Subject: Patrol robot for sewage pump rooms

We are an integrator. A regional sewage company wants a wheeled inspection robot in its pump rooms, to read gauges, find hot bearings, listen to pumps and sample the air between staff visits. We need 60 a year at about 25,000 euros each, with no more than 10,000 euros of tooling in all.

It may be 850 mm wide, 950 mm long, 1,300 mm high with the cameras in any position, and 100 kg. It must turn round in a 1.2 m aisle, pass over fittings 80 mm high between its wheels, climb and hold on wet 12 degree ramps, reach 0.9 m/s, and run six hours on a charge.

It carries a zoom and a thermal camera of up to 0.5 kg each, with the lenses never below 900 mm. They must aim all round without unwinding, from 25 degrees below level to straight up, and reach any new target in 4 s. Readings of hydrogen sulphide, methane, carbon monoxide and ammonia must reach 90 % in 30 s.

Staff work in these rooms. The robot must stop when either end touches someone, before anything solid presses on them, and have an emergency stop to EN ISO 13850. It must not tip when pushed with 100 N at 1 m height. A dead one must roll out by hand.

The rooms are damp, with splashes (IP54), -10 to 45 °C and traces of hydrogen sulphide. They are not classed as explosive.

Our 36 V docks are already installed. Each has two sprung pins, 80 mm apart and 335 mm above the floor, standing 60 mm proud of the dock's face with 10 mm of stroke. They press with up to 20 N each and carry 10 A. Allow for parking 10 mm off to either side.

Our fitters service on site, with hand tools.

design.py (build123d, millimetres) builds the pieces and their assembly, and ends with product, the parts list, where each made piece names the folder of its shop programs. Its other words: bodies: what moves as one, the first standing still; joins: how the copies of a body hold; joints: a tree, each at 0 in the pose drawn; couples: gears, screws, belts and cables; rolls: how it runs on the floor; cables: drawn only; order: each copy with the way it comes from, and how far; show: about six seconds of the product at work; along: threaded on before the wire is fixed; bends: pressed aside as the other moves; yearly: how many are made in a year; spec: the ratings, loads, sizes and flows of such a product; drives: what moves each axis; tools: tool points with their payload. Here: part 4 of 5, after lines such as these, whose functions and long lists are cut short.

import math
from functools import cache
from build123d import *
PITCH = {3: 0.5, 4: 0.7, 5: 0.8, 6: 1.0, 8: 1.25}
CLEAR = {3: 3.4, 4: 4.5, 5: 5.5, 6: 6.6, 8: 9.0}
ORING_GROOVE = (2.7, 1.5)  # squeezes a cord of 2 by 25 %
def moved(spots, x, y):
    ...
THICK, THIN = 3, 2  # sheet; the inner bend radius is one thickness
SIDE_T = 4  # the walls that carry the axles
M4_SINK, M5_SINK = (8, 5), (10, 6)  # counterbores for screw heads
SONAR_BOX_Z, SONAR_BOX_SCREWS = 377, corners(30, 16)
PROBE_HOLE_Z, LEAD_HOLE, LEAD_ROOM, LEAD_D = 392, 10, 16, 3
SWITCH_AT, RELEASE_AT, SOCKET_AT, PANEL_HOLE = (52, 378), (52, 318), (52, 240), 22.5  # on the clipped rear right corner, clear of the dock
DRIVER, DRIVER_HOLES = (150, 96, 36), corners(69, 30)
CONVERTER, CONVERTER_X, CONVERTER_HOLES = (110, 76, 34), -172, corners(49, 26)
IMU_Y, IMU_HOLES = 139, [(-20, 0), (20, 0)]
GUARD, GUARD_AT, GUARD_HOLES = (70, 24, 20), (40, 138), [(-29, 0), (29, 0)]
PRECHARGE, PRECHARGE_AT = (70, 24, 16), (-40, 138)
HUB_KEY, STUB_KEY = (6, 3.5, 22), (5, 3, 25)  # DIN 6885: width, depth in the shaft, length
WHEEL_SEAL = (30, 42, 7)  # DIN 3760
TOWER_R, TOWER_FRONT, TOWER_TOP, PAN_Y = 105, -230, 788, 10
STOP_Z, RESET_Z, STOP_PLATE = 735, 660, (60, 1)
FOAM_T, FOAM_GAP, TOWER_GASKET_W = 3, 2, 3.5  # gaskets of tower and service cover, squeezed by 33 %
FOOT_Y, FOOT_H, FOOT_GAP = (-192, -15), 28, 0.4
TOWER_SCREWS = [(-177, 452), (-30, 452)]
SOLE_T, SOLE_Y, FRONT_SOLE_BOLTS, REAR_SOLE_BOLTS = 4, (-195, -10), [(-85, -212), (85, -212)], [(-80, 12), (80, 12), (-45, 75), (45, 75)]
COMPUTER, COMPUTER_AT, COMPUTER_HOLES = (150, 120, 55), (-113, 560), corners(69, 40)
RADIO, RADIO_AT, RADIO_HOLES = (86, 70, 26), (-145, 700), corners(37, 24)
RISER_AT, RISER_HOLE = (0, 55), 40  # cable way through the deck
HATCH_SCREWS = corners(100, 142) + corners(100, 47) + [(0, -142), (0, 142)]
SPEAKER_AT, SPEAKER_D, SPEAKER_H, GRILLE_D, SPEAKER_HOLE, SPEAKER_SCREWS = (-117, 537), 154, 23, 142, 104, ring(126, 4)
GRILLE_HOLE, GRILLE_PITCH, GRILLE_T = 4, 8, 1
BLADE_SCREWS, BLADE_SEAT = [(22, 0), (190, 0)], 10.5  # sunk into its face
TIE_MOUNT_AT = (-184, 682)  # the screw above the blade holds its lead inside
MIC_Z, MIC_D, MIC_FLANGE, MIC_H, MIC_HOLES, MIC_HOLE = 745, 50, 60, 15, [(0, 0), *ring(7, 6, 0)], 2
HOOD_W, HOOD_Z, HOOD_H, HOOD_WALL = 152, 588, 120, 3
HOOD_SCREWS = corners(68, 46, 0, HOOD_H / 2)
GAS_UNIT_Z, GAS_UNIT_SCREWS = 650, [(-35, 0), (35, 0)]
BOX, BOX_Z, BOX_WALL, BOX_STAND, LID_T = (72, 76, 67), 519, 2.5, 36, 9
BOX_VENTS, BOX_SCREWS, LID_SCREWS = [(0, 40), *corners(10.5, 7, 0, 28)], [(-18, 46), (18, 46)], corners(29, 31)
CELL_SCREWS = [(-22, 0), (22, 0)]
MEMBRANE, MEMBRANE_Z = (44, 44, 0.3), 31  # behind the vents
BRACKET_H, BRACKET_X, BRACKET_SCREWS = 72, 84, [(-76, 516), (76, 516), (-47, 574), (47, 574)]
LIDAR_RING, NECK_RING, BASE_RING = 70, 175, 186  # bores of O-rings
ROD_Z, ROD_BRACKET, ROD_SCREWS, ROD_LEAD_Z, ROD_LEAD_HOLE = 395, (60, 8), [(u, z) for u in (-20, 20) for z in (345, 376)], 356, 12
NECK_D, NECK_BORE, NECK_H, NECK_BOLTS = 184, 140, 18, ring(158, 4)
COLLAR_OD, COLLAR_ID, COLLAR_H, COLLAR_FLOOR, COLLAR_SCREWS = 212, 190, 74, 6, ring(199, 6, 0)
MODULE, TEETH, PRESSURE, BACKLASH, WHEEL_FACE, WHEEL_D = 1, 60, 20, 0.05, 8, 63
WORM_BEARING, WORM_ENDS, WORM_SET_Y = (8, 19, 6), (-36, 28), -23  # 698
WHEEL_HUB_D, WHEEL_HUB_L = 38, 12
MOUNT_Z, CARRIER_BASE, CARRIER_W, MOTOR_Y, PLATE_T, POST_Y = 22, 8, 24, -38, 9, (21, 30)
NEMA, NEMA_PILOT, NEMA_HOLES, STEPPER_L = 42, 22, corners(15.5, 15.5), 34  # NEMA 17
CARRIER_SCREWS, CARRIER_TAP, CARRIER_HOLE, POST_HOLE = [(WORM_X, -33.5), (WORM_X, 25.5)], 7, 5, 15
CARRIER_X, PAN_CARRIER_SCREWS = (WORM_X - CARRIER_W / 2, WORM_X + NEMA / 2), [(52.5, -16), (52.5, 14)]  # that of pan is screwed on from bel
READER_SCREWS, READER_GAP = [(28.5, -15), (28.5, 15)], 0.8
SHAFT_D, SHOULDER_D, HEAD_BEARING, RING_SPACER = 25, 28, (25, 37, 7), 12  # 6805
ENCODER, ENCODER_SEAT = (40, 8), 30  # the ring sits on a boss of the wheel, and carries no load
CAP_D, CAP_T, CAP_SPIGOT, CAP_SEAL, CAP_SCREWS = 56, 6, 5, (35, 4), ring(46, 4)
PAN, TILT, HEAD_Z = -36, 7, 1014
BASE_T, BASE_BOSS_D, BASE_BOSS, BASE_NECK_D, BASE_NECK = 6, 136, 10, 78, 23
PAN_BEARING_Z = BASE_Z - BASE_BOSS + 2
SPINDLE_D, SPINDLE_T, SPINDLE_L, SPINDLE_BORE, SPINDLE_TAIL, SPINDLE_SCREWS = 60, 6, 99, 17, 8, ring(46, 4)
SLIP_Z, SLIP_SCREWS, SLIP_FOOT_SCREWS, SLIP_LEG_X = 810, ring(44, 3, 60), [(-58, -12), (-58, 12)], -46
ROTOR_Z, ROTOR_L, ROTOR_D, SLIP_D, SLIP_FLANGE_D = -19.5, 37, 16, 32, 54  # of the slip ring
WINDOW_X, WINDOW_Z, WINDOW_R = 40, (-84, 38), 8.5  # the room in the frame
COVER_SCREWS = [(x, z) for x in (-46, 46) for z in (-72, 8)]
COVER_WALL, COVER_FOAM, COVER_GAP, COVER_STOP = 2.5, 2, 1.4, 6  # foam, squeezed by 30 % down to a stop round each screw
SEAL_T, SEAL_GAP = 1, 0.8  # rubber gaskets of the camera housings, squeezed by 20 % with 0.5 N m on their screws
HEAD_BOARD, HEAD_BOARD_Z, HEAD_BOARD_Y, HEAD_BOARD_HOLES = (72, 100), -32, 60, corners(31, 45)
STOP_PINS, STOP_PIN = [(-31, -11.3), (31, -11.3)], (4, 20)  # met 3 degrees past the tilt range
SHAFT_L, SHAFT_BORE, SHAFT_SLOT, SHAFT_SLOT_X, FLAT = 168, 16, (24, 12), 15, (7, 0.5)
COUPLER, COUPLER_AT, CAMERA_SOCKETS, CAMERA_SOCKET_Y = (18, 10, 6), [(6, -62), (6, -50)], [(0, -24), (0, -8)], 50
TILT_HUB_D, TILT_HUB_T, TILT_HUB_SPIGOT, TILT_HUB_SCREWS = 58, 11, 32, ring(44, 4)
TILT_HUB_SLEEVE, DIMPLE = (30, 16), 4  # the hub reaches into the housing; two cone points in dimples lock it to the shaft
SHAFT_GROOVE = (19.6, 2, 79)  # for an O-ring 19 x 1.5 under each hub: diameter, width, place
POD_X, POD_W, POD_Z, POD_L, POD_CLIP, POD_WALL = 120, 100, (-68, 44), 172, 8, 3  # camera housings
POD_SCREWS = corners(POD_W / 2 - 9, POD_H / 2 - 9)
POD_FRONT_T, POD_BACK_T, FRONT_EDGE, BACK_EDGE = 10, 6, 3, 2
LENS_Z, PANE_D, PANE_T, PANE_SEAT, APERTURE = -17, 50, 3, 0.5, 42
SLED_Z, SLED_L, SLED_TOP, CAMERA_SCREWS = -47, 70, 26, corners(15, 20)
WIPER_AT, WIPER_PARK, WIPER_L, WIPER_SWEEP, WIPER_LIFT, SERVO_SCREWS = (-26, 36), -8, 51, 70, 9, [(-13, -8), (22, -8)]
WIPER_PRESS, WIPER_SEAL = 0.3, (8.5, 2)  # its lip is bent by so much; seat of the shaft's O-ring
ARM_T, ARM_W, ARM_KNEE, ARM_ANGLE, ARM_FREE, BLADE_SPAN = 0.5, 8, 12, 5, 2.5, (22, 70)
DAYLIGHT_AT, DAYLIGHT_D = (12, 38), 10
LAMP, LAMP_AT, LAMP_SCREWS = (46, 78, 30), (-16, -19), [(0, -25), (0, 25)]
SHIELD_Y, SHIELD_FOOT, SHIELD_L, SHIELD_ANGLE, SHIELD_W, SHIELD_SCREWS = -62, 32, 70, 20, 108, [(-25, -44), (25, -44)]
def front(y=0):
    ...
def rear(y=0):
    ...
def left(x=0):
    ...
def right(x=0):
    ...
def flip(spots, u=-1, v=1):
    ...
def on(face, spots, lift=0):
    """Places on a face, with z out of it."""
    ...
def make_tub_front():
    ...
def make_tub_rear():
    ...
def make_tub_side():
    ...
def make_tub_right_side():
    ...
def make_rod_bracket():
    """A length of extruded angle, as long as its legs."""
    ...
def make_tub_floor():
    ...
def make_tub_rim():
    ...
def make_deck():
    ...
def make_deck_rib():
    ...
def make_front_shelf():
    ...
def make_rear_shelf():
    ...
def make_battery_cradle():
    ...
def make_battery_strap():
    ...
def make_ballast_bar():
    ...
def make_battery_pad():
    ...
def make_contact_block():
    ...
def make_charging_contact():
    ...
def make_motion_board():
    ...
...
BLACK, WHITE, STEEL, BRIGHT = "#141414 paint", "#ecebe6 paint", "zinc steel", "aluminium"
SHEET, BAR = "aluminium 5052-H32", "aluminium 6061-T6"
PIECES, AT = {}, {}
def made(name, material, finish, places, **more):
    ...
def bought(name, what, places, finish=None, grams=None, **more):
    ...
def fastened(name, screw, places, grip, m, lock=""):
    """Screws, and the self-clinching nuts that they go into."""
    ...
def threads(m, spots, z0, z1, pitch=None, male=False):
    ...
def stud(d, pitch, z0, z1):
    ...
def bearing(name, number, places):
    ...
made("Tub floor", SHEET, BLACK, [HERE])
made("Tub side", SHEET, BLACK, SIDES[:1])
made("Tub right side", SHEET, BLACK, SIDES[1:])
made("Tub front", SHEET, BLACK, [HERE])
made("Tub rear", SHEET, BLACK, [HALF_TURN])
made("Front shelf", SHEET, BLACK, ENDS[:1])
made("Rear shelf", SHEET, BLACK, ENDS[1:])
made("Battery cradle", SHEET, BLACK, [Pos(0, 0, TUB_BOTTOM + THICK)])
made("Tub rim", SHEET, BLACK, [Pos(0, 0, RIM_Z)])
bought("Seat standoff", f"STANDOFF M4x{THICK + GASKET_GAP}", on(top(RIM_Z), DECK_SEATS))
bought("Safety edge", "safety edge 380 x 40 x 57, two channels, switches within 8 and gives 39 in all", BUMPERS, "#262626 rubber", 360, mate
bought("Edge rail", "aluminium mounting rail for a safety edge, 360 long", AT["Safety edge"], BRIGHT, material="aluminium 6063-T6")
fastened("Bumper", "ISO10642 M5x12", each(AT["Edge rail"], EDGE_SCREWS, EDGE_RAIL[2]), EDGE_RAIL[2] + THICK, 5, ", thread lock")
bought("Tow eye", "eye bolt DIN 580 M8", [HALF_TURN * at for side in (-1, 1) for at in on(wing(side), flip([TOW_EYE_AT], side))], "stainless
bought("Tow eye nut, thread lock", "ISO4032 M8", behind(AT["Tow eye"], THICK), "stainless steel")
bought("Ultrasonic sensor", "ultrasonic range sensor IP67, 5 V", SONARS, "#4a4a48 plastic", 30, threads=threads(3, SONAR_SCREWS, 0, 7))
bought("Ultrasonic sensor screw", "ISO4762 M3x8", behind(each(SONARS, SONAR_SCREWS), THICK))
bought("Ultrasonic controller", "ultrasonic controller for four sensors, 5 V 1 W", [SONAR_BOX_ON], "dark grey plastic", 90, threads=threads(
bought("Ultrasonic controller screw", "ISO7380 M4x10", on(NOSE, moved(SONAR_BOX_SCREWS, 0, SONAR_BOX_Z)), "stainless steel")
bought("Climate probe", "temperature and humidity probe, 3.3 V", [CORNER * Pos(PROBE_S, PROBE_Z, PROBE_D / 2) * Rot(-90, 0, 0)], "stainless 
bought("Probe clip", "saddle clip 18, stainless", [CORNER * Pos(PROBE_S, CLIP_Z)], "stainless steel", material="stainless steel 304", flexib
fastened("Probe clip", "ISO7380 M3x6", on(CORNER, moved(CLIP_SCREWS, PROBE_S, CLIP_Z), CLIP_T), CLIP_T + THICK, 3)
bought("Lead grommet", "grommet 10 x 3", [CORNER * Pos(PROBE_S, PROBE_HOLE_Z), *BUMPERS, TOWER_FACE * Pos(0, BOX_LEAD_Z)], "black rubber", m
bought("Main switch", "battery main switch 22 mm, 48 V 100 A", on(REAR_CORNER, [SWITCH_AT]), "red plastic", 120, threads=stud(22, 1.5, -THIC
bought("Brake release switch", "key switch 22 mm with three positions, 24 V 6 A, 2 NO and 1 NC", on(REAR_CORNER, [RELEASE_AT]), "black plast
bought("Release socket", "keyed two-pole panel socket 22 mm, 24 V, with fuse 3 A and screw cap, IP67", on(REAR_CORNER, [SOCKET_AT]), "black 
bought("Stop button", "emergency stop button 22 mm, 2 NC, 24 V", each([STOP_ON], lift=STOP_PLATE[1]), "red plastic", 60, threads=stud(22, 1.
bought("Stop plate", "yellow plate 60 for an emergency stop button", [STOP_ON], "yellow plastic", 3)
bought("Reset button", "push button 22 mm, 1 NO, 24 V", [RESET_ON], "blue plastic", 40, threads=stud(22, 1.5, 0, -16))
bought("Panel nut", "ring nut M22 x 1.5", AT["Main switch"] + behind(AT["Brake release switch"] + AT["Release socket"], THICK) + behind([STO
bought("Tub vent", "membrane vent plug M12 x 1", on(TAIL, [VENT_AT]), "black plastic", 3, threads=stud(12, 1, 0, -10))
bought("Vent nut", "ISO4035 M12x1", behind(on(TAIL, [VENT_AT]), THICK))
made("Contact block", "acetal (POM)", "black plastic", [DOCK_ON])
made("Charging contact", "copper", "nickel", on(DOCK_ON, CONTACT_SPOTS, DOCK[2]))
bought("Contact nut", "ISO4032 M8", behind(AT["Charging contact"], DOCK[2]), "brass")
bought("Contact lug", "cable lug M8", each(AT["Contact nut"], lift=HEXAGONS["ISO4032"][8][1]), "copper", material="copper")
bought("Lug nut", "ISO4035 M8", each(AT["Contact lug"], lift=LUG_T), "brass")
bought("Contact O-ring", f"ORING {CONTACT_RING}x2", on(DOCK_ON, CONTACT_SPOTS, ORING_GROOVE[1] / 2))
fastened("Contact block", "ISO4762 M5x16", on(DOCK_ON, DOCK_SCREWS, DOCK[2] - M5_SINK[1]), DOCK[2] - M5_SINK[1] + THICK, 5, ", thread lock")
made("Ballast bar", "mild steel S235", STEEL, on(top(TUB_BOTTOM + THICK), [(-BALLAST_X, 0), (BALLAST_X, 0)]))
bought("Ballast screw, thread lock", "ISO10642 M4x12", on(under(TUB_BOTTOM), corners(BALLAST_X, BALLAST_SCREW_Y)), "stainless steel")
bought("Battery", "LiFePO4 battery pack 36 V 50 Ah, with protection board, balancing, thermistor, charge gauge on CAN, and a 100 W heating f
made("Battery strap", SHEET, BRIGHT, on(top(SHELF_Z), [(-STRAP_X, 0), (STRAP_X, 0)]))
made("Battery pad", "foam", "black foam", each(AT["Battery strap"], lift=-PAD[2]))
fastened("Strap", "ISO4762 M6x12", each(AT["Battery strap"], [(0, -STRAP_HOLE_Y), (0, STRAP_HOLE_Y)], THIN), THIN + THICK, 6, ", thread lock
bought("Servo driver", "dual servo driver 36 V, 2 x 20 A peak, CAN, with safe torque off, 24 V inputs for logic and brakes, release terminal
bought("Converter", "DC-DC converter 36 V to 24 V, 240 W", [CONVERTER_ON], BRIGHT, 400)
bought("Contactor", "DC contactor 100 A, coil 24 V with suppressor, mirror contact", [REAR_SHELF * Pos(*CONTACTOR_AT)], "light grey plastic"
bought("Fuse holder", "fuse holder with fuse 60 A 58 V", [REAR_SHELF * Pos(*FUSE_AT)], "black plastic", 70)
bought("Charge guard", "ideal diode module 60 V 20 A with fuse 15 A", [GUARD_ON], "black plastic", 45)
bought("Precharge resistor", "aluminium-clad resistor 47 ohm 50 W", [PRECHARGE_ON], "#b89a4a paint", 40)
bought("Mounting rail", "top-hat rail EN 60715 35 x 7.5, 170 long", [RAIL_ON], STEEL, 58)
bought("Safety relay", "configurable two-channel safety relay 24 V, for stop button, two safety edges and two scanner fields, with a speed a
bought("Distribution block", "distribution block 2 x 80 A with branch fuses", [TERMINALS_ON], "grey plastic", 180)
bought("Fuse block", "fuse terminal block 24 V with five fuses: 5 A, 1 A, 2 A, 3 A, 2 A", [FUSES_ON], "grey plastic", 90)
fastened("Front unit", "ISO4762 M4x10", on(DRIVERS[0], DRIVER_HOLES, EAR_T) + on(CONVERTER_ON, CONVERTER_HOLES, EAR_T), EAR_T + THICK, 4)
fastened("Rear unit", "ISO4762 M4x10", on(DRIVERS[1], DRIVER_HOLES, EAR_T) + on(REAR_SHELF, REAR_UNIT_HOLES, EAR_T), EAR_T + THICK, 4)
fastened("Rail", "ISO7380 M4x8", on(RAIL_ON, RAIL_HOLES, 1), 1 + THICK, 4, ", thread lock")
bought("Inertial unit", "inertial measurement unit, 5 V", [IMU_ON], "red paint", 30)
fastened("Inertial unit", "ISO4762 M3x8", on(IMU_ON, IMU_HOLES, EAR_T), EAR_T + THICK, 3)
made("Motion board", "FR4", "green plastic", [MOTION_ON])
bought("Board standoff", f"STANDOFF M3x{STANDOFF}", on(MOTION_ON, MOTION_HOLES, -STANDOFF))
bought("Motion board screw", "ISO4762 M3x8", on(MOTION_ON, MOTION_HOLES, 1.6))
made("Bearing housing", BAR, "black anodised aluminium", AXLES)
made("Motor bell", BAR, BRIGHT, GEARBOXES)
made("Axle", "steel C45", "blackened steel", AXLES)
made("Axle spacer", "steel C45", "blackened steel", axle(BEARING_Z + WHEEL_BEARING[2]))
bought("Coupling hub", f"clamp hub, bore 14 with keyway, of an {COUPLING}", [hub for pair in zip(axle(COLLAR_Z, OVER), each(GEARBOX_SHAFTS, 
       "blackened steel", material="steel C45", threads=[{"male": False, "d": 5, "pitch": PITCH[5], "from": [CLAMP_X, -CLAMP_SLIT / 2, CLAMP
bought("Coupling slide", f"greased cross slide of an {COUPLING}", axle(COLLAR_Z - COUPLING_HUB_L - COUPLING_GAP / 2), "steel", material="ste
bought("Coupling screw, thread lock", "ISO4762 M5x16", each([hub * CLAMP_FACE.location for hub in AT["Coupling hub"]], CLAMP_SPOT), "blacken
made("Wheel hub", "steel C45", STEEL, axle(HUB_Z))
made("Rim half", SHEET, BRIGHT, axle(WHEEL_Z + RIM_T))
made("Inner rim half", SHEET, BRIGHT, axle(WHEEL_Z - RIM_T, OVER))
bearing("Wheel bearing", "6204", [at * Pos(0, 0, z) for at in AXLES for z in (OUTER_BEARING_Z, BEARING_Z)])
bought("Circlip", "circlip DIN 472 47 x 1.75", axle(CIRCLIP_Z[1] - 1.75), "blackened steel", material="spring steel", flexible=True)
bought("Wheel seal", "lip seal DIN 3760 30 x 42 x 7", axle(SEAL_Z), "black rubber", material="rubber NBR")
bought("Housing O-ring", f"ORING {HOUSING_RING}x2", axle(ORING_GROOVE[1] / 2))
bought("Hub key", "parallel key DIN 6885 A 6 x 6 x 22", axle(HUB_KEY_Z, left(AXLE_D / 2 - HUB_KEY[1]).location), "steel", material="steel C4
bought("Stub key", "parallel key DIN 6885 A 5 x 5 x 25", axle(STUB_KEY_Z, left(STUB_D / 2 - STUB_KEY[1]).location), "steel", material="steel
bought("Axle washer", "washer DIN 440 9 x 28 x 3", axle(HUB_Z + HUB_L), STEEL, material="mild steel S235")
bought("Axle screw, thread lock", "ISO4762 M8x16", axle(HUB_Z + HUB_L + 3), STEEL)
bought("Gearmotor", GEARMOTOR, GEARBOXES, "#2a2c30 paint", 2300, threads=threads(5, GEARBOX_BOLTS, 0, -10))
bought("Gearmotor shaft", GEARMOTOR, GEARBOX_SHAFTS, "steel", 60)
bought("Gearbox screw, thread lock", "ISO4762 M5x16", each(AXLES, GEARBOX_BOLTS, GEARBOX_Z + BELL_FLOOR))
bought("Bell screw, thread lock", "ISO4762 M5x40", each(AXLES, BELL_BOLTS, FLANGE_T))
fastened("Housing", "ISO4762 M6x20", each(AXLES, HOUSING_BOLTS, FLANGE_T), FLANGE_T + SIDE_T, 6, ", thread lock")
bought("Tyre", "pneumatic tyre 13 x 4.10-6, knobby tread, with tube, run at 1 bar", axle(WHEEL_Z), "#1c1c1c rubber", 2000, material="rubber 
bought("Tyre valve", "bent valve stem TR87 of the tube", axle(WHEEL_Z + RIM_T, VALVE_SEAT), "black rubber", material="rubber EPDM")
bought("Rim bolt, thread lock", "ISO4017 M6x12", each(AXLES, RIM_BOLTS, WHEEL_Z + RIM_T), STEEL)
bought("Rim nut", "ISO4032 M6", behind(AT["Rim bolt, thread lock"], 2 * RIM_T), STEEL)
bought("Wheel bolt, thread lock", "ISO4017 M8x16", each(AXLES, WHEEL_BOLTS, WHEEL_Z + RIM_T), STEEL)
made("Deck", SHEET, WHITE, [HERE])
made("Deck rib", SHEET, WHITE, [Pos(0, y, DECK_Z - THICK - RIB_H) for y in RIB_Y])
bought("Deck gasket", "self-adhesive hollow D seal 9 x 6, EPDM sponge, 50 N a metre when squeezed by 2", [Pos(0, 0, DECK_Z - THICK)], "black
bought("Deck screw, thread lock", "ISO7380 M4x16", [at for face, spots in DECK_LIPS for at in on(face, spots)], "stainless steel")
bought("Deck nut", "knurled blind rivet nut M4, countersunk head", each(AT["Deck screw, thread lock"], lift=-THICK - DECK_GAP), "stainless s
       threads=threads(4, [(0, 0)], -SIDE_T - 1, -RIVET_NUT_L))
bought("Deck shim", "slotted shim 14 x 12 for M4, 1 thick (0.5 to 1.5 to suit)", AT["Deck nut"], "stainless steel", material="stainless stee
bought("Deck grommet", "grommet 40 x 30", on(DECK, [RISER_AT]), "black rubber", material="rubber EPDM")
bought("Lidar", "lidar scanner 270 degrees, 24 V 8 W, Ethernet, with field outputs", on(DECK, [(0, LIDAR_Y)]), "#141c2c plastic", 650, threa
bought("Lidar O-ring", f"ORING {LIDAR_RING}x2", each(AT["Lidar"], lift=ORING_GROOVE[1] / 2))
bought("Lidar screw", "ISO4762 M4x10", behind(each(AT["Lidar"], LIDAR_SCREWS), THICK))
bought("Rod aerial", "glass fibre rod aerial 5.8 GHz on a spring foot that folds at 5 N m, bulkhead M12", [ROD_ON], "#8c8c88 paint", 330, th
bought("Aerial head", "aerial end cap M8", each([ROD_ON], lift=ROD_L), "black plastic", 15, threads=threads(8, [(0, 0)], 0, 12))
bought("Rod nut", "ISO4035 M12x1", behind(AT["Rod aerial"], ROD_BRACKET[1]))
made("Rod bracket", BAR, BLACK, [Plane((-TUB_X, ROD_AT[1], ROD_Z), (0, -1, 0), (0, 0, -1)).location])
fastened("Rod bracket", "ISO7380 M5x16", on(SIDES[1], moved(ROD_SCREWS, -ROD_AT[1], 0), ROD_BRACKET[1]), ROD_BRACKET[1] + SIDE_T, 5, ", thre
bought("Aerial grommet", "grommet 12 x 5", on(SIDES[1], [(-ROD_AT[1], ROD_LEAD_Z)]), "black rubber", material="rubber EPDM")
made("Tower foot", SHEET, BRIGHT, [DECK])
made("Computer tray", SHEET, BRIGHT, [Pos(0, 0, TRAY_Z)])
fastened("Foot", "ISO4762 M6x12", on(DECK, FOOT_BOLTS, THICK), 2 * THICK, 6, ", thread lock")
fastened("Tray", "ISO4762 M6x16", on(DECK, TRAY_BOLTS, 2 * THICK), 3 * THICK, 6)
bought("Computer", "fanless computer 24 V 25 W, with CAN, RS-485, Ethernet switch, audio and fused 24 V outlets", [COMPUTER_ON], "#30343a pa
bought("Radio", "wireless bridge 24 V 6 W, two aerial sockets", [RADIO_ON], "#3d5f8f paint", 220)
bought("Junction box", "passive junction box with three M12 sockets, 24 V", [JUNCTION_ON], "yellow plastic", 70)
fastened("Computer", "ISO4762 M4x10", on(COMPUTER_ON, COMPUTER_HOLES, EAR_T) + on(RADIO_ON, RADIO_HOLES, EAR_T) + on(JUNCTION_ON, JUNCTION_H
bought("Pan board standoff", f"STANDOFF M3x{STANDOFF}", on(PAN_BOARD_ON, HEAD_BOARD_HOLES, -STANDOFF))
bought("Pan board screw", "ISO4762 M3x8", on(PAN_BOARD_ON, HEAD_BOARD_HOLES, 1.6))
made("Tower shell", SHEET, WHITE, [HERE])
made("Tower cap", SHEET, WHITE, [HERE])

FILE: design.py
made("Front flange", SHEET, WHITE, [DECK])
made("Rear flange", SHEET, WHITE, [DECK])
fastened("Flange", "ISO4762 M6x12", behind(on(DECK, FRONT_SOLE_BOLTS + REAR_SOLE_BOLTS), THICK), THICK + SOLE_T, 6, ", thread lock")
made("Tower gasket", "foam", "light grey foam", [DECK])
fastened("Tower", "ISO7380 M4x8", on(TOWER_LEFT, TOWER_SCREWS) + on(TOWER_RIGHT, flip(TOWER_SCREWS)), THIN + FOOT_GAP + THICK, 4, ", thread lock")
made("Service cover", SHEET, WHITE, each([HATCH_ON], lift=FOAM_GAP))
made("Service gasket", "foam", "light grey foam", squeezed(AT["Service cover"], FOAM_T, FOAM_GAP))
bought("Service cover standoff", f"STANDOFF M4x{THIN + FOAM_GAP}", on(HATCH_ON, HATCH_SCREWS, -THIN))
bought("Service cover screw", "ISO7380 M4x8", on(HATCH_ON, HATCH_SCREWS, FOAM_GAP + THICK), "stainless steel")
made("Speaker ring", "PA12", "#1d1d1b plastic", [SPEAKER_ON])
made("Speaker grille", "stainless steel 304", "#1d1d1b paint", [SPEAKER_ON * Pos(0, 0, SPEAKER_H - 2)])
bought("Loudspeaker", "weatherproof loudspeaker 4 ohm 20 W", behind([SPEAKER_ON], THIN), "black plastic", 520, threads=threads(4, SPEAKER_SCREWS, 0, 8))
bought("Speaker screw, thread lock", "ISO7380 M4x30", on(SPEAKER_ON, SPEAKER_SCREWS, SPEAKER_H - 2 + GRILLE_T), "blackened steel")
bought("Blade aerial", "blade aerial 2.4 GHz, for two screws, with its lead", [BLADE_ON], "#1d1d1b plastic", 60)
bought("Blade screw", "ISO4762 M4x16", on(BLADE_ON, BLADE_SCREWS, BLADE_SEAT), "blackened steel")
bought("Blade nut", "CLINCH M4", behind(on(BLADE_ON, BLADE_SCREWS), THIN))
bought("Tie mount", "cable tie mount with an M4 thread", behind(on(TOWER_LEFT, [TIE_MOUNT_AT]), THIN), "black plastic", 2, threads=threads(4, [(0, 0)], 0, 9))

bought("Tie mount screw", "ISO7380 M4x8", on(TOWER_LEFT, [TIE_MOUNT_AT]), "stainless steel")
made("Microphone housing", "stainless steel 303", "stainless steel", on(TOWER_FACE, [(0, MIC_Z)]))
bought("Microphone", "electret microphone capsule 12 mm, IP67", on(TOWER_FACE, [(0, MIC_Z)], MIC_BORE[1] - 12), "black plastic", 3)
bought("Microphone nut", "ISO4035 M20x1.5", behind(AT["Microphone housing"], THICK))
made("Hood", "PA12", "#171716 paint", [Pos(0, TOWER_FRONT, HOOD_Z)])
bought("Hood insert", "INSERT M4x6", behind(on(TOWER_FACE, moved(HOOD_SCREWS, 0, HOOD_Z)), 0))
bought("Hood screw", "ISO4762 M4x8", behind(on(TOWER_FACE, moved(HOOD_SCREWS, 0, HOOD_Z)), THICK))
GAS_UNIT = (96, 60, 34)
bought("Gas transmitter", "four-gas transmitter 24 V 3 W, RS-485", on(TOWER_FACE, [(0, GAS_UNIT_Z)]), "grey plastic", 160, threads=threads(4, GAS_UNIT_SCREWS, 0, 9))
bought("Transmitter screw", "ISO4762 M4x10", behind(each(AT["Gas transmitter"], GAS_UNIT_SCREWS), THICK))
made("Sensor bracket", SHEET, "#c9cac6 paint", [Pos(0, TOWER_FRONT, 0)])
fastened("Bracket", "ISO7380 M4x8", on(TOWER_FACE, BRACKET_SCREWS, THIN), THIN + THICK, 4)
made("Sensor box", "PA12", WHITE, [BOX_ON])
made("Sensor lid", "PA12", "black plastic", [LID_ON])
made("Sensor gasket", "rubber EPDM", "black rubber", squeezed([BOX_ON], SEAL_T, SEAL_GAP))
bought("Vent membrane", "self-adhesive vent patch 44 x 44, ePTFE membrane on a polyester backing, IP66", [BOX_ON * rear(BOX_WALL - BOX[1] / 2).location * Pos(0, MEMBRANE_Z)], "dark grey plastic", material="PET")
bought("Box insert", "INSERT M4x6", on(BOX_BACK, BOX_SCREWS))
bought("Box screw", "ISO7380 M4x8", on(BOX_BACK, BOX_SCREWS, THIN))
bought("Gas cells", "gas sensor cells H2S, CH4, CO and NH3 on their carrier", [LID_ON], "#303030 plastic", 45)
made("Cell gasket", "foam", "black foam", [LID_ON * CELL_FACE])
bought("Cell screw", "TAPPING 2.9x9.5", on(LID_ON, CELL_SCREWS, 2))
bought("Lid screw", "TAPPING 2.9x9.5", behind(on(LID_ON, LID_SCREWS), 3))
made("Neck ring", BAR, WHITE, [Pos(0, PAN_Y, TOWER_TOP)])
bought("Neck O-ring", f"ORING {NECK_RING}x2", [Pos(0, PAN_Y, TOWER_TOP + z) for z in (ORING_GROOVE[1] / 2, NECK_H - ORING_GROOVE[1] / 2)])
made("Collar", BAR, "#151313 paint", [COLLAR_ON])
fastened("Collar", "ISO4762 M6x35", on(COLLAR_ON, NECK_BOLTS, COLLAR_FLOOR), COLLAR_FLOOR + NECK_H + THICK, 6)

# Worm drives of pan and tilt
made("Worm carrier", BAR, BRIGHT, GEARINGS)
made("Worm", "alloy steel 42CrMo4", "steel", WORMS)
bought("Worm wheel", "throated bronze worm wheel, module 1, 60 teeth, right hand, for a worm of 14; finish-bored 25 H7, with a boss of 30 and a hole M4", WORM_WHEELS, "bronze", material="phosphor bronze",
       threads=[{"male": False, "d": 4, "pitch": PITCH[4], "from": [-WHEEL_HUB_D / 2, 0, WHEEL_SET_Z], "to": [-SHAFT_D / 2, 0, WHEEL_SET_Z]}])
bearing("Worm bearing", "698", [at * Pos(0, 0, z) for at in WORM_AXES for z in (WORM_ENDS[1] - WORM_BEARING[2], WORM_ENDS[0])])
STEPPER = "stepper motor NEMA 17, 1.3 A 0.28 N m"
bought("Stepper", STEPPER, [at * Pos(0, 0, MOTOR_Y) for at in WORM_AXES], "#2a2c30 paint", 200, threads=threads(3, NEMA_HOLES, 0, -4.5))
bought("Stepper shaft", STEPPER, [at * Pos(0, 0, MOTOR_Y) for at in WORMS], "steel", 6)
bought("Stepper screw, thread lock", "ISO4762 M3x12", each(WORM_AXES, NEMA_HOLES, MOTOR_Y + PLATE_T))
bought("Worm set screw, thread lock", "ISO4026 M3x3", [at * front(-5).location * Pos(0, WORM_SET_Y) for at in WORMS])
bought("Wheel set screw, thread lock", "ISO4026 M4x6", [at * right(FLAT[1] - SHAFT_D / 2 - 6).location * Pos(0, WHEEL_SET_Z) for at in WORM_WHEELS])
bought("Encoder ring", "magnetic encoder ring 30 x 40 x 8", each(WORM_WHEELS, lift=WHEEL_FACE / 2), "#5a3f2a plastic", 30)
bought("Encoder reader", "absolute magnetic encoder read head 14 bit, 3.3 V", GEARINGS, "green plastic", 5)
bought("Reader screw", "ISO7380 M3x10", behind(each(GEARINGS, READER_SCREWS), -9.5))
bought("Carrier screw, thread lock", "ISO4762 M4x10", behind(on(BASE_ON, PAN_CARRIER_SCREWS), BASE_BOSS + CARRIER_BASE - M4_SINK[1]), "stainless steel")
bought("Tilt carrier screw, thread lock", "ISO4762 M4x12", on(CAPS[2], CARRIER_SCREWS, -M4_SINK[1]), "stainless steel")
bearing("Head bearing", "6805", HEAD_BEARINGS)
made("Seal cap", BAR, "black anodised aluminium", CAPS)
bought("Cap O-ring", f"ORING {HEAD_BEARING[1]}x1", each(CAPS, lift=-0.4))
bought("Cap screw", "ISO10642 M3x12", each(CAPS, CAP_SCREWS, CAP_T), "stainless steel")

# Pan
made("Head base", BAR, WHITE, [BASE_ON])
bought("Base O-ring", f"ORING {BASE_RING}x2", each([BASE_ON], lift=sum(BASE_GROOVE[1]) / 2))
bought("Base screw", "ISO10642 M4x12", on(BASE_ON, COLLAR_SCREWS, BASE_T), "stainless steel")
made("Pan spindle", "stainless steel 303", "stainless steel", [SPINDLE_ON])
bought("Spindle screw, thread lock", "ISO10642 M4x16", behind(on(SPINDLE_ON, SPINDLE_SCREWS), 0))
made("Pan spacer", BAR, BRIGHT, [Pos(0, PAN_Y, PAN_BEARING_Z + z) for z in (HEAD_BEARING[2], -RING_SPACER)])
made("Outer spacer", BAR, BRIGHT, AT["Pan spacer"][:1])
bought("Pan seal", "lip seal 28 x 35 x 4", each(CAPS[:1], lift=CAP_T - CAP_SEAL[1]), "black rubber", material="rubber NBR")
bought("Spindle nut, thread lock", "lock nut KM5 M25 x 1.5", behind(WORM_WHEELS[:1], WHEEL_FACE / 2 + WHEEL_HUB_L), "steel", 28, threads=threads(25, [(0, 0)], 0, 7, 1.5))
made("Slip ring bracket", SHEET, BRIGHT, [SLIP_ON])
bought("Slip bracket screw", "ISO7380 M4x8", behind(on(BASE_ON, SLIP_FOOT_SCREWS), BASE_BOSS + THIN))
SLIP_RING = "capsule slip ring 32 mm, 18 circuits of 2 A with Ethernet, and a drive pin on its rotor"
bought("Slip ring", SLIP_RING, [SLIP_ON], "black plastic", 70)
bought("Slip ring rotor", SLIP_RING, [SLIP_ON * Pos(0, 0, ROTOR_Z) * Rot(0, 0, PAN)], "brass", 25)
fastened("Slip ring", "ISO7380 M3x6", on(SLIP_ON, SLIP_SCREWS, 2.4), 2.4 + THIN, 3)

# Tilt
made("Head frame", BAR, WHITE, [HEAD])
made("Head cover", "PA12", WHITE, COVERS)
made("Cover gasket", "foam", "light grey foam", squeezed(COVERS, COVER_FOAM, COVER_GAP))
bought("Cover screw, thread lock", "ISO4762 M3x12", each(COVERS, COVER_SCREWS, COVER_SEAT), "stainless steel")
made("Head board", "FR4", "green plastic", [HEAD_BOARD_ON, PAN_BOARD_ON])  # one for tilt in the head, one for pan in the tower
bought("Head board screw", "TAPPING 2.9x9.5", on(HEAD_BOARD_ON, HEAD_BOARD_HOLES, 1.6))
bought("Ethernet coupler", "self-adhesive in-line coupler for 100BASE-TX, two JST GH sockets", on(HEAD * right(WINDOW_X).location, flip(COUPLER_AT)), "white plastic", 2)
made("Tilt shaft", "stainless steel 303", "stainless steel", [SHAFT_ON])
made("Stop collar", BAR, BRIGHT, [STOP_COLLAR_ON])
bought("Stop pin", "hardened dowel pin ISO 8734 4 x 20", [STOP_COLLAR_ON * STOP_SEAT * Pos(*STOP_SPOT, -STOP_PIN_DEPTH)] + on(CAPS[1], STOP_PINS, -STOP_PIN[1] - 1),
       "steel", material="bearing steel 100Cr6")
SET_SCREW_TOP = SHAFT_D / 2 - FLAT[1] + 8
bought("Shaft set screw, thread lock", "ISO4026 M4x8", [CRADLE * rear(SET_SCREW_TOP).location * Pos(-FLATS[1], 0)])
bought("Tilt seal", "lip seal 25 x 35 x 4", each(CAPS[1:], lift=CAP_T - CAP_SEAL[1]), "black rubber", material="rubber NBR")
made("Tilt hub", BAR, WHITE, TILT_HUBS)
bought("Hub O-ring", f"ORING {TILT_HUB_SPIGOT}x1", each(TILT_HUBS, lift=0.4))
bought("Shaft O-ring", "ORING 19x1.5", [SHAFT_ON * Pos(0, 0, way * SHAFT_GROOVE[2]) for way in (1, -1)])
bought("Hub set screw, thread lock", "cone point set screw ISO 4027 M5 x 12", [SHAFT_ON * at for spot in DIMPLES[::-1] for face in DIMPLE_FACES for at in on(face, [spot], -DIMPLE / 2)],
       "stainless steel", material="stainless steel 304", threads=stud(5, 0.8, 2.5, 12.3))
fastened("Hub", "ISO4762 M4x14", behind(each(TILT_HUBS, TILT_HUB_SCREWS), TILT_HUB_T - M4_SINK[1]), TILT_HUB_T - M4_SINK[1] + POD_WALL + THIN, 4, ", thread lock")

# Cameras
made("Thermal housing", "aluminium 6063-T6", WHITE, PODS[:1])
made("Zoom housing", "aluminium 6063-T6", WHITE, PODS[1:])
made("Thermal front", BAR, WHITE, POD_FRONTS[:1])
made("Zoom front", BAR, WHITE, POD_FRONTS[1:])
made("Housing back", BAR, WHITE, POD_BACKS)
made("Housing gasket", "rubber EPDM", "grey rubber", squeezed(POD_FRONTS + POD_BACKS, SEAL_T, SEAL_GAP))
bought("Front screw, thread lock", "ISO10642 M3x16", each(POD_FRONTS, POD_SCREWS, POD_FRONT_T), "stainless steel")
bought("Back screw, thread lock", "ISO10642 M3x12", each(POD_BACKS, POD_SCREWS, POD_BACK_T), "stainless steel")
made("Window seal", "rubber EPDM", "black rubber", each(POD_FRONTS, [(0, LENS_V)], POD_FRONT_T - PANE_T - PANE_SEAT))
bought("Thermal window", "infrared window 50 x 3, chalcogenide glass", each(POD_FRONTS[:1], [(0, LENS_V)], POD_FRONT_T - PANE_T), "dark grey glass", 26, material="glass")
bought("Zoom window", "glass window 50 x 3", each(POD_FRONTS[1:], [(0, LENS_V)], POD_FRONT_T - PANE_T), "clear", 15, material="glass")
made("Camera sled", SHEET, BRIGHT, [CAMERAS[0], CAMERAS[1] * HALF_TURN])
bought("Thermal camera", "thermal camera core 384 x 288 with lens and network board, 24 V 4 W", CAMERAS[:1], "black plastic", 320, threads=threads(3, CAMERA_SCREWS, SLED_Z, SLED_Z + 5.5))
bought("Zoom camera", "zoom camera block 1080p 30x with network board, 24 V 6 W", CAMERAS[1:], "black plastic", 360, threads=threads(3, CAMERA_SCREWS, SLED_Z, SLED_Z + 5.5))
bought("Camera screw", "ISO7380 M3x6", behind(each(CAMERAS, CAMERA_SCREWS, SLED_Z), THIN))
bought("Housing vent", "membrane vent plug M10 x 1", [at * face(side * POD_W / 2).location for at, face, side in zip(CAMERAS, (left, right), (1, -1))], "black plastic", 2, threads=stud(PLUG_D, 1, 0, -POD_WALL))
bought("Daylight sensor", "daylight sensor 10 mm, 3.3 V", on(POD_FRONTS[1], [DAYLIGHT_AT], -2), "black plastic", 3)
WIPER_SERVO = "sealed gear servo 5 V 0.5 N m with potentiometer"
bought("Wiper servo", WIPER_SERVO, [WIPER_PIVOT], "black plastic", 28)
bought("Wiper servo shaft", WIPER_SERVO, [WIPER_ON], "steel", 4, threads=threads(3, [(0, 0)], WIPER_Z + ARM_T - 0.1, WIPER_Z + ARM_T - 7))
bought("Wiper O-ring", "ORING 6x1.5", each([WIPER_PIVOT], lift=WIPER_SEAL[1] / 2))
bought("Servo screw", "ISO7380 M3x6", behind(on(WIPER_PIVOT, SERVO_SCREWS), 2))
made("Wiper arm", "stainless spring steel 301", BLACK, [WIPER_ON * Pos(0, 0, WIPER_Z)], flexible=True)
bought("Wiper blade", "wiper blade 48 long, with a rocker saddle", AT["Wiper arm"], "black rubber", material="rubber EPDM")
bought("Wiper washer", "ISO7089 M3", each(AT["Wiper arm"], lift=ARM_T), "stainless steel")
bought("Wiper screw, thread lock", "ISO7380 M3x6", each(AT["Wiper washer"], lift=0.5), "stainless steel")
bought("Fill lamp", "LED fill lamp 24 V 6 W, IP66", [LAMP_ON], "#8e8e8a paint", 130)
fastened("Lamp", "ISO7380 M3x35", on(LAMP_ON, LAMP_SCREWS, LAMP[2]), LAMP[2] + POD_WALL, 3)
made("Sun shield", SHEET, WHITE, [SHIELD_ON])
bought("Edge trim", "rubber edge trim", [SHIELD_ON * SHIELD_SLOPE.location], "black rubber", material="rubber EPDM")
fastened("Shield", "ISO7380 M3x8", on(SHIELD_ON, SHIELD_SCREWS, THIN), THIN + POD_WALL, 3)


def placed(name, piece=None):
    """Every copy of a piece at its place; a standard part is modelled from its name."""
    piece = piece or standard(PIECES[name]["bought"])
    return [at * piece for at in AT[name]]


if __name__ == "__main__":
    assembly = Compound(children=[
        *placed("Tub floor", make_tub_floor()),  # Tub floor
        *placed("Tub side", make_tub_side()),  # Tub side
        *placed("Tub right side", make_tub_right_side()),  # Tub right side
        *placed("Tub front", make_tub_front()),  # Tub front
        *placed("Tub rear", make_tub_rear()),  # Tub rear
        *placed("Front shelf", make_front_shelf()),  # Front shelf
        *placed("Rear shelf", make_rear_shelf()),  # Rear shelf
        *placed("Battery cradle", make_battery_cradle()),  # Battery cradle
        *placed("Tub rim", make_tub_rim()),  # Tub rim
        *placed("Seat standoff"),  # Seat standoff
        *placed("Safety edge", make_safety_edge()),  # Safety edge
        *placed("Edge rail", make_edge_rail()),  # Edge rail
        *placed("Bumper screw, thread lock"),  # Bumper screw, thread lock
        *placed("Bumper nut"),  # Bumper nut
        *placed("Tow eye", make_tow_eye()),  # Tow eye
        *placed("Tow eye nut, thread lock"),  # Tow eye nut, thread lock
        *placed("Ultrasonic sensor", make_sonar()),  # Ultrasonic sensor
        *placed("Ultrasonic sensor screw"),  # Ultrasonic sensor screw
        *placed("Ultrasonic controller", make_tapped_box(SONAR_BOX, SONAR_BOX_SCREWS)),  # Ultrasonic controller
        *placed("Ultrasonic controller screw"),  # Ultrasonic controller screw
        *placed("Climate probe", make_probe()),  # Climate probe
        *placed("Probe clip", make_saddle_clip()),  # Probe clip
        *placed("Probe clip screw"),  # Probe clip screw
        *placed("Probe clip nut"),  # Probe clip nut
        *placed("Lead grommet", make_grommet(LEAD_HOLE, LEAD_D)),  # Lead grommet
        *placed("Stop button", make_stop_button()),  # Stop button
        *placed("Stop plate", bought_ring(PANEL_HOLE, *STOP_PLATE)),  # Stop plate

        *placed("Reset button", make_push_button()),  # Reset button
        *placed("Brake release switch", make_key_switch()),  # Brake release switch
        *placed("Release socket", make_panel_socket()),  # Release socket
        *placed("Main switch", make_main_switch()),  # Main switch
        *placed("Panel nut", make_lock_nut(22, 32, 6)),  # Panel nut
        *placed("Tub vent", make_vent_plug(12, 10)),  # Tub vent
        *placed("Vent nut"),  # Vent nut
        *placed("Contact block", make_contact_block()),  # Contact block
        *placed("Charging contact", make_charging_contact()),  # Charging contact
        *placed("Contact nut"),  # Contact nut
        *placed("Contact lug", make_cable_lug()),  # Contact lug
        *placed("Lug nut"),  # Lug nut
        *placed("Contact O-ring"),  # Contact O-ring
        *placed("Contact block screw, thread lock"),  # Contact block screw, thread lock
        *placed("Contact block nut"),  # Contact block nut
        *placed("Ballast bar", make_ballast_bar()),  # Ballast bar
        *placed("Ballast screw, thread lock"),  # Ballast screw, thread lock
        *placed("Battery", make_battery()),  # Battery
        *placed("Battery strap", make_battery_strap()),  # Battery strap
        *placed("Battery pad", make_battery_pad()),  # Battery pad
        *placed("Strap screw, thread lock"),  # Strap screw, thread lock
        *placed("Strap nut"),  # Strap nut
        *placed("Servo driver", housed(DRIVER, DRIVER_HOLES, DRIVER_SOCKETS, 13)),  # Servo driver
        *placed("Converter", housed(CONVERTER, CONVERTER_HOLES, CONVERTER_SOCKETS, 9)),  # Converter
        *placed("Contactor", make_contactor()),  # Contactor
        *placed("Fuse holder", make_fuse_holder()),  # Fuse holder
        *placed("Charge guard", housed(GUARD, GUARD_HOLES, GUARD_SOCKETS)),  # Charge guard
        *placed("Precharge resistor", housed(PRECHARGE, GUARD_HOLES, PRECHARGE_SOCKETS)),  # Precharge resistor
        *placed("Mounting rail", make_rail()),  # Mounting rail
        *placed("Safety relay", make_rail_unit(*RELAY)),  # Safety relay
        *placed("Distribution block", make_rail_unit(*TERMINALS)),  # Distribution block
        *placed("Fuse block", make_rail_unit(*FUSES)),  # Fuse block
        *placed("Front unit screw"),  # Front unit screw
        *placed("Front unit nut"),  # Front unit nut
        *placed("Rear unit screw"),  # Rear unit screw
        *placed("Rear unit nut"),  # Rear unit nut
        *placed("Rail screw, thread lock"),  # Rail screw, thread lock
        *placed("Rail nut"),  # Rail nut
        *placed("Inertial unit", housed((50, 22, 16), IMU_HOLES, hole=CLEAR[3])),  # Inertial unit
        *placed("Inertial unit screw"),  # Inertial unit screw
        *placed("Inertial unit nut"),  # Inertial unit nut
        *placed("Motion board", make_motion_board()),  # Motion board
        *placed("Board standoff"),  # Board standoff
        *placed("Motion board screw"),  # Motion board screw
        *placed("Bearing housing", make_bearing_housing()),  # Bearing housing
        *placed("Motor bell", make_motor_bell()),  # Motor bell
        *placed("Axle", make_axle()),  # Axle
        *placed("Axle spacer", make_axle_spacer()),  # Axle spacer
        *placed("Coupling hub", make_coupling_hub()),  # Coupling hub
        *placed("Coupling slide", make_coupling_slide()),  # Coupling slide
        *placed("Coupling screw, thread lock"),  # Coupling screw, thread lock
        *placed("Wheel hub", make_wheel_hub()),  # Wheel hub
        *placed("Rim half", make_rim_half()),  # Rim half
        *placed("Inner rim half", make_inner_rim_half()),  # Inner rim half
        *placed("Wheel bearing inner ring", make_inner_ring("6204")),  # Wheel bearing inner ring
        *placed("Wheel bearing outer ring", make_outer_ring("6204")),  # Wheel bearing outer ring
        *placed("Circlip", make_circlip()),  # Circlip
        *placed("Wheel seal", make_lip_seal(*WHEEL_SEAL)),  # Wheel seal
        *placed("Housing O-ring"),  # Housing O-ring
        *placed("Hub key", make_key(HUB_KEY)),  # Hub key
        *placed("Stub key", make_key(STUB_KEY)),  # Stub key
        *placed("Axle washer", bought_ring(9, 28, 3)),  # Axle washer
        *placed("Axle screw, thread lock"),  # Axle screw, thread lock
        *placed("Gearmotor", make_gearmotor_case()),  # Gearmotor
        *placed("Gearmotor shaft", make_gearmotor_shaft()),  # Gearmotor shaft
        *placed("Gearbox screw, thread lock"),  # Gearbox screw, thread lock
        *placed("Bell screw, thread lock"),  # Bell screw, thread lock
        *placed("Housing screw, thread lock"),  # Housing screw, thread lock
        *placed("Housing nut"),  # Housing nut
        *placed("Tyre", make_tyre()),  # Tyre
        *placed("Tyre valve", make_valve()),  # Tyre valve
        *placed("Rim bolt, thread lock"),  # Rim bolt, thread lock
        *placed("Rim nut"),  # Rim nut
        *placed("Wheel bolt, thread lock"),  # Wheel bolt, thread lock
        *placed("Deck", make_deck()),  # Deck
        *placed("Deck rib", make_deck_rib()),  # Deck rib
        *placed("Deck gasket", make_deck_gasket()),  # Deck gasket
        *placed("Deck screw, thread lock"),  # Deck screw, thread lock
        *placed("Deck nut", make_rivet_nut()),  # Deck nut
        *placed("Deck shim", make_deck_shim()),  # Deck shim
        *placed("Deck grommet", make_grommet(RISER_HOLE, 30)),  # Deck grommet
        *placed("Lidar", make_lidar()),  # Lidar
        *placed("Lidar O-ring"),  # Lidar O-ring
        *placed("Lidar screw"),  # Lidar screw
        *placed("Rod aerial", make_aerial_rod()),  # Rod aerial
        *placed("Aerial head", make_aerial_head()),  # Aerial head
        *placed("Rod nut"),  # Rod nut
        *placed("Rod bracket", make_rod_bracket()),  # Rod bracket
        *placed("Rod bracket screw, thread lock"),  # Rod bracket screw, thread lock
        *placed("Rod bracket nut"),  # Rod bracket nut
        *placed("Aerial grommet", make_grommet(ROD_LEAD_HOLE, 5, SIDE_T)),  # Aerial grommet
        *placed("Tower foot", make_tower_foot()),  # Tower foot
        *placed("Computer tray", make_computer_tray()),  # Computer tray
        *placed("Foot screw, thread lock"),  # Foot screw, thread lock
        *placed("Foot nut"),  # Foot nut
        *placed("Tray screw"),  # Tray screw
        *placed("Tray nut"),  # Tray nut
        *placed("Computer", housed(COMPUTER, COMPUTER_HOLES, COMPUTER_SOCKETS, 13)),  # Computer
        *placed("Radio", housed(RADIO, RADIO_HOLES, RADIO_SOCKETS)),  # Radio
        *placed("Junction box", make_junction_box()),  # Junction box
        *placed("Computer screw"),  # Computer screw
        *placed("Computer nut"),  # Computer nut
        *placed("Pan board standoff"),  # Pan board standoff
        *placed("Pan board screw"),  # Pan board screw
        *placed("Tower shell", make_tower_shell()),  # Tower shell
        *placed("Tower cap", make_tower_cap()),  # Tower cap
        *placed("Front flange", make_front_flange()),  # Front flange
        *placed("Rear flange", make_rear_flange()),  # Rear flange
        *placed("Flange screw, thread lock"),  # Flange screw, thread lock
        *placed("Flange nut"),  # Flange nut
        *placed("Tower gasket", make_tower_gasket()),  # Tower gasket
        *placed("Tower screw, thread lock"),  # Tower screw, thread lock
        *placed("Tower nut"),  # Tower nut
        *placed("Service cover", make_service_cover()),  # Service cover
        *placed("Service gasket", make_service_gasket()),  # Service gasket
        *placed("Service cover standoff"),  # Service cover standoff
        *placed("Service cover screw"),  # Service cover screw
        *placed("Speaker ring", make_speaker_ring()),  # Speaker ring
        *placed("Speaker grille", make_speaker_grille()),  # Speaker grille
        *placed("Loudspeaker", make_loudspeaker()),  # Loudspeaker
        *placed("Speaker screw, thread lock"),  # Speaker screw, thread lock
        *placed("Blade aerial", make_blade_aerial()),  # Blade aerial
        *placed("Blade nut"),  # Blade nut
        *placed("Blade screw"),  # Blade screw
        *placed("Tie mount", make_tapped_box((16, 12, 12), [(0, 0)])),  # Tie mount
        *placed("Tie mount screw"),  # Tie mount screw
        *placed("Microphone housing", make_microphone_housing()),  # Microphone housing
        *placed("Microphone", make_plug(MIC_BORE[0] - 0.1, 12)),  # Microphone
        *placed("Microphone nut"),  # Microphone nut
        *placed("Hood", make_hood()),  # Hood
        *placed("Hood insert"),  # Hood insert
        *placed("Hood screw"),  # Hood screw
        *placed("Gas transmitter", make_tapped_box(GAS_UNIT, GAS_UNIT_SCREWS)),  # Gas transmitter
        *placed("Transmitter screw"),  # Transmitter screw
        *placed("Sensor bracket", make_sensor_bracket()),  # Sensor bracket
        *placed("Bracket screw"),  # Bracket screw
        *placed("Bracket nut"),  # Bracket nut
        *placed("Sensor box", make_sensor_box()),  # Sensor box
        *placed("Sensor lid", make_sensor_lid()),  # Sensor lid
        *placed("Sensor gasket", make_sensor_gasket()),  # Sensor gasket
        *placed("Vent membrane", make_membrane()),  # Vent membrane
        *placed("Box insert"),  # Box insert
        *placed("Box screw"),  # Box screw
        *placed("Gas cells", make_gas_cells()),  # Gas cells
        *placed("Cell gasket", make_cell_gasket()),  # Cell gasket
        *placed("Cell screw"),  # Cell screw
        *placed("Lid screw"),  # Lid screw
        *placed("Neck ring", make_neck_ring()),  # Neck ring
        *placed("Neck O-ring"),  # Neck O-ring
        *placed("Collar", make_collar()),  # Collar
        *placed("Collar screw"),  # Collar screw
        *placed("Collar nut"),  # Collar nut
        *placed("Worm carrier", make_worm_carrier()),  # Worm carrier
        *placed("Worm", make_worm()),  # Worm
        *placed("Worm wheel", make_worm_wheel()),  # Worm wheel
        *placed("Worm bearing inner ring", make_inner_ring("698")),  # Worm bearing inner ring
        *placed("Worm bearing outer ring", make_outer_ring("698")),  # Worm bearing outer ring
        *placed("Stepper", make_stepper_case()),  # Stepper
        *placed("Stepper shaft", make_stepper_shaft()),  # Stepper shaft
        *placed("Stepper screw, thread lock"),  # Stepper screw, thread lock
        *placed("Worm set screw, thread lock"),  # Worm set screw, thread lock
        *placed("Wheel set screw, thread lock"),  # Wheel set screw, thread lock
        *placed("Encoder ring", bought_ring(ENCODER_SEAT, *ENCODER)),  # Encoder ring
        *placed("Encoder reader", make_encoder_reader()),  # Encoder reader
        *placed("Reader screw"),  # Reader screw
        *placed("Carrier screw, thread lock"),  # Carrier screw, thread lock
        *placed("Tilt carrier screw, thread lock"),  # Tilt carrier screw, thread lock
        *placed("Head bearing inner ring", make_inner_ring("6805")),  # Head bearing inner ring
        *placed("Head bearing outer ring", make_outer_ring("6805")),  # Head bearing outer ring
        *placed("Seal cap", make_seal_cap()),  # Seal cap
        *placed("Cap O-ring"),  # Cap O-ring
        *placed("Cap screw"),  # Cap screw
        *placed("Head base", make_head_base()),  # Head base
        *placed("Base O-ring"),  # Base O-ring
        *placed("Base screw"),  # Base screw
        *placed("Pan spindle", make_pan_spindle()),  # Pan spindle
        *placed("Spindle screw, thread lock"),  # Spindle screw, thread lock
        *placed("Pan spacer", make_pan_spacer()),  # Pan spacer
        *placed("Outer spacer", make_outer_spacer()),  # Outer spacer
        *placed("Pan seal", make_lip_seal(SHOULDER_D, *CAP_SEAL)),  # Pan seal
        *placed("Spindle nut, thread lock", make_lock_nut(SHAFT_D, 38, 7)),  # Spindle nut, thread lock
        *placed("Slip ring bracket", make_slip_ring_bracket()),  # Slip ring bracket
        *placed("Slip bracket screw"),  # Slip bracket screw
        *placed("Slip ring", make_slip_ring_stator()),  # Slip ring
        *placed("Slip ring rotor", make_slip_ring_rotor()),  # Slip ring rotor
        *placed("Slip ring screw"),  # Slip ring screw
        *placed("Slip ring nut"),  # Slip ring nut
        *placed("Head frame", make_head_frame()),  # Head frame
        *placed("Head cover", make_head_cover()),  # Head cover
        *placed("Cover gasket", make_cover_gasket()),  # Cover gasket
        *placed("Cover screw, thread lock"),  # Cover screw, thread lock
        *placed("Head board", make_head_board()),  # Head board
        *placed("Head board screw"),  # Head board screw
        *placed("Ethernet coupler", make_ethernet_coupler()),  # Ethernet coupler
        *placed("Tilt shaft", make_tilt_shaft()),  # Tilt shaft
        *placed("Stop collar", make_stop_collar()),  # Stop collar
        *placed("Stop pin", make_stop_pin()),  # Stop pin
        *placed("Shaft set screw, thread lock"),  # Shaft set screw, thread lock
        *placed("Tilt seal", make_lip_seal(SHAFT_D, *CAP_SEAL)),  # Tilt seal
        *placed("Tilt hub", make_tilt_hub()),  # Tilt hub
        *placed("Hub O-ring"),  # Hub O-ring
        *placed("Shaft O-ring"),  # Shaft O-ring
        *placed("Hub set screw, thread lock", make_cone_screw()),  # Hub set screw, thread lock
        *placed("Hub screw, thread lock"),  # Hub screw, thread lock
        *placed("Hub nut"),  # Hub nut
        *placed("Thermal housing", make_thermal_housing()),  # Thermal housing
        *placed("Zoom housing", make_zoom_housing()),  # Zoom housing
        *placed("Thermal front", make_thermal_front()),  # Thermal front
        *placed("Zoom front", make_zoom_front()),  # Zoom front
        *placed("Housing back", make_housing_back()),  # Housing back
        *placed("Housing gasket", make_housing_gasket()),  # Housing gasket
        *placed("Front screw, thread lock"),  # Front screw, thread lock
        *placed("Back screw, thread lock"),  # Back screw, thread lock
        *placed("Window seal", make_window_seal()),  # Window seal
        *placed("Thermal window", make_plug(PANE_D, PANE_T)),  # Thermal window
        *placed("Zoom window", make_plug(PANE_D, PANE_T)),  # Zoom window
        *placed("Camera sled", make_camera_sled()),  # Camera sled
        *placed("Thermal camera", make_thermal_camera()),  # Thermal camera
        *placed("Zoom camera", make_zoom_camera()),  # Zoom camera
        *placed("Camera screw"),  # Camera screw
        *placed("Housing vent", make_vent_plug(PLUG_D, POD_WALL)),  # Housing vent
        *placed("Daylight sensor", make_plug(DAYLIGHT_D - 0.1, POD_FRONT_T + 2)),  # Daylight sensor
        *placed("Wiper servo", make_servo_case()),  # Wiper servo
        *placed("Wiper servo shaft", make_servo_shaft()),  # Wiper servo shaft
        *placed("Wiper O-ring"),  # Wiper O-ring
        *placed("Servo screw"),  # Servo screw
        *placed("Wiper arm", make_wiper_arm()),  # Wiper arm
        *placed("Wiper blade", make_wiper_blade()),  # Wiper blade
        *placed("Wiper washer", bought_ring(3.2, 7, 0.5)),  # Wiper washer
        *placed("Wiper screw, thread lock"),  # Wiper screw, thread lock
        *placed("Fill lamp", make_fill_lamp()),  # Fill lamp
        *placed("Lamp screw"),  # Lamp screw
        *placed("Lamp nut"),  # Lamp nut
        *placed("Sun shield", make_sun_shield()),  # Sun shield
        *placed("Edge trim", make_edge_trim()),  # Edge trim
        *placed("Shield screw"),  # Shield screw
        *placed("Shield nut"),  # Shield nut
    ])

# ================================================================ what moves as one
def copies(*names, part=0, of=1):
    """The names of all copies of these pieces, or of one share of each."""
    return [f"{name}-{k + 1}" for name in names for k in range(part * len(AT[name]) // of, (part + 1) * len(AT[name]) // of)]


def place(copy):
    name, number = copy.rsplit("-", 1)
    return AT[name][int(number) - 1]


def point(at, *p):
    return [round(v, 3) for v in (at * Pos(*p, *[0] * (3 - len(p)))).position]


def way(at, *v):
    return [round(c, 6) for c in (at * Pos(*v)).position - at.position]


TURNS_WITH_WHEEL = ("Axle", "Axle spacer", "Coupling hub", "Coupling slide", "Coupling screw, thread lock", "Wheel hub", "Rim half", "Inner rim half", "Wheel bearing inner ring",
                    "Hub key", "Stub key", "Axle washer", "Axle screw, thread lock", "Gearmotor shaft", "Tyre", "Tyre valve", "Rim bolt, thread lock", "Rim nut", "Wheel bolt, thread lock")
TURNS_WITH_WORM = ("Worm", "Worm bearing inner ring", "Stepper shaft", "Worm set screw, thread lock")
ON_WORM_WHEEL = ("Worm wheel", "Wheel set screw, thread lock", "Encoder ring")
WORM_UNIT = ("Worm carrier", "Worm bearing outer ring", "Stepper", "Stepper screw, thread lock", "Encoder reader", "Reader screw")
BODIES = {
    "chassis": ["Tub floor-1"],
    **{name: copies(*TURNS_WITH_WHEEL, part=k, of=4) for k, name in enumerate(WHEELS)},
    "pan worm": copies(*TURNS_WITH_WORM, of=2),
    "head": copies("Pan spindle", "Spindle screw, thread lock", "Pan spacer", "Spindle nut, thread lock", "Slip ring rotor", "Ethernet coupler", "Head frame", "Head cover", "Cover gasket",
                   "Cover screw, thread lock", "Head board screw", "Tilt carrier screw, thread lock", "Tilt seal") + copies(*ON_WORM_WHEEL, "Head board", "Head bearing inner ring", of=2)
    + copies(*WORM_UNIT, "Head bearing outer ring", part=1, of=2) + copies("Seal cap")[1:] + copies("Cap O-ring")[1:] + copies("Cap screw")[4:] + copies("Stop pin")[1:],
    "tilt worm": copies(*TURNS_WITH_WORM, part=1, of=2),
    "cameras": copies("Tilt shaft", "Stop collar", "Shaft set screw, thread lock", "Tilt hub", "Hub O-ring", "Shaft O-ring", "Hub set screw, thread lock", "Hub screw, thread lock", "Hub nut", "Thermal housing", "Zoom housing", "Thermal front", "Zoom front",
                      "Housing back", "Housing gasket", "Front screw, thread lock", "Back screw, thread lock", "Window seal", "Thermal window", "Zoom window", "Camera sled", "Thermal camera", "Zoom camera",
                      "Camera screw", "Housing vent", "Daylight sensor", "Wiper servo", "Wiper O-ring", "Servo screw", "Fill lamp", "Lamp screw", "Lamp nut", "Sun shield", "Edge trim", "Shield screw",
                      "Shield nut") + copies(*ON_WORM_WHEEL, "Head bearing inner ring", part=1, of=2) + ["Stop pin-1"],
    "wiper": copies("Wiper servo shaft", "Wiper arm", "Wiper blade", "Wiper washer", "Wiper screw, thread lock"),
}


# ================================================================ joins
def joined(how, name, *hosts):
    """The copies of a piece, shared out evenly among the copies that they are joined to."""
    return [[copy, host, how] for k, host in enumerate(hosts) for copy in copies(name, part=k, of=len(hosts))]


WALLS, SHELVES = copies("Tub side", "Tub right side"), ["Front shelf-1", "Rear shelf-1"]
RAIL_UNITS = copies("Safety relay", "Distribution block", "Fuse block")
PRESSED_IN = {  # self-clinching nuts, standoffs and inserts
    "Seat standoff": ["Tub rim-1"], "Housing nut": WALLS, "Probe clip nut": ["Tub front-1"], "Contact block nut": ["Tub rear-1"],
    "Bumper nut": ["Tub front-1", "Tub rear-1"], "Rod bracket nut": WALLS[1:], "Flange nut": ["Front flange-1", *["Rear flange-1"] * 2], "Blade nut": ["Tower shell-1"], "Pan board standoff": ["Computer tray-1"],
    "Strap nut": SHELVES * 2, "Front unit nut": SHELVES[:1], "Inertial unit nut": SHELVES[:1], "Board standoff": SHELVES[:1], "Rear unit nut": SHELVES[1:], "Rail nut": SHELVES[1:],
    "Foot nut": ["Deck-1"], "Tray nut": ["Deck-1"], "Computer nut": ["Computer tray-1"], "Tower nut": ["Tower foot-1"], "Service cover standoff": ["Tower shell-1"],
    "Bracket nut": ["Tower cap-1"], "Collar nut": ["Tower cap-1"], "Hood insert": ["Hood-1"], "Box insert": ["Sensor box-1"], "Slip ring nut": ["Slip ring bracket-1"],
    "Hub nut": copies("Camera sled"), "Lamp nut": ["Zoom housing-1"], "Shield nut": ["Zoom housing-1"]}
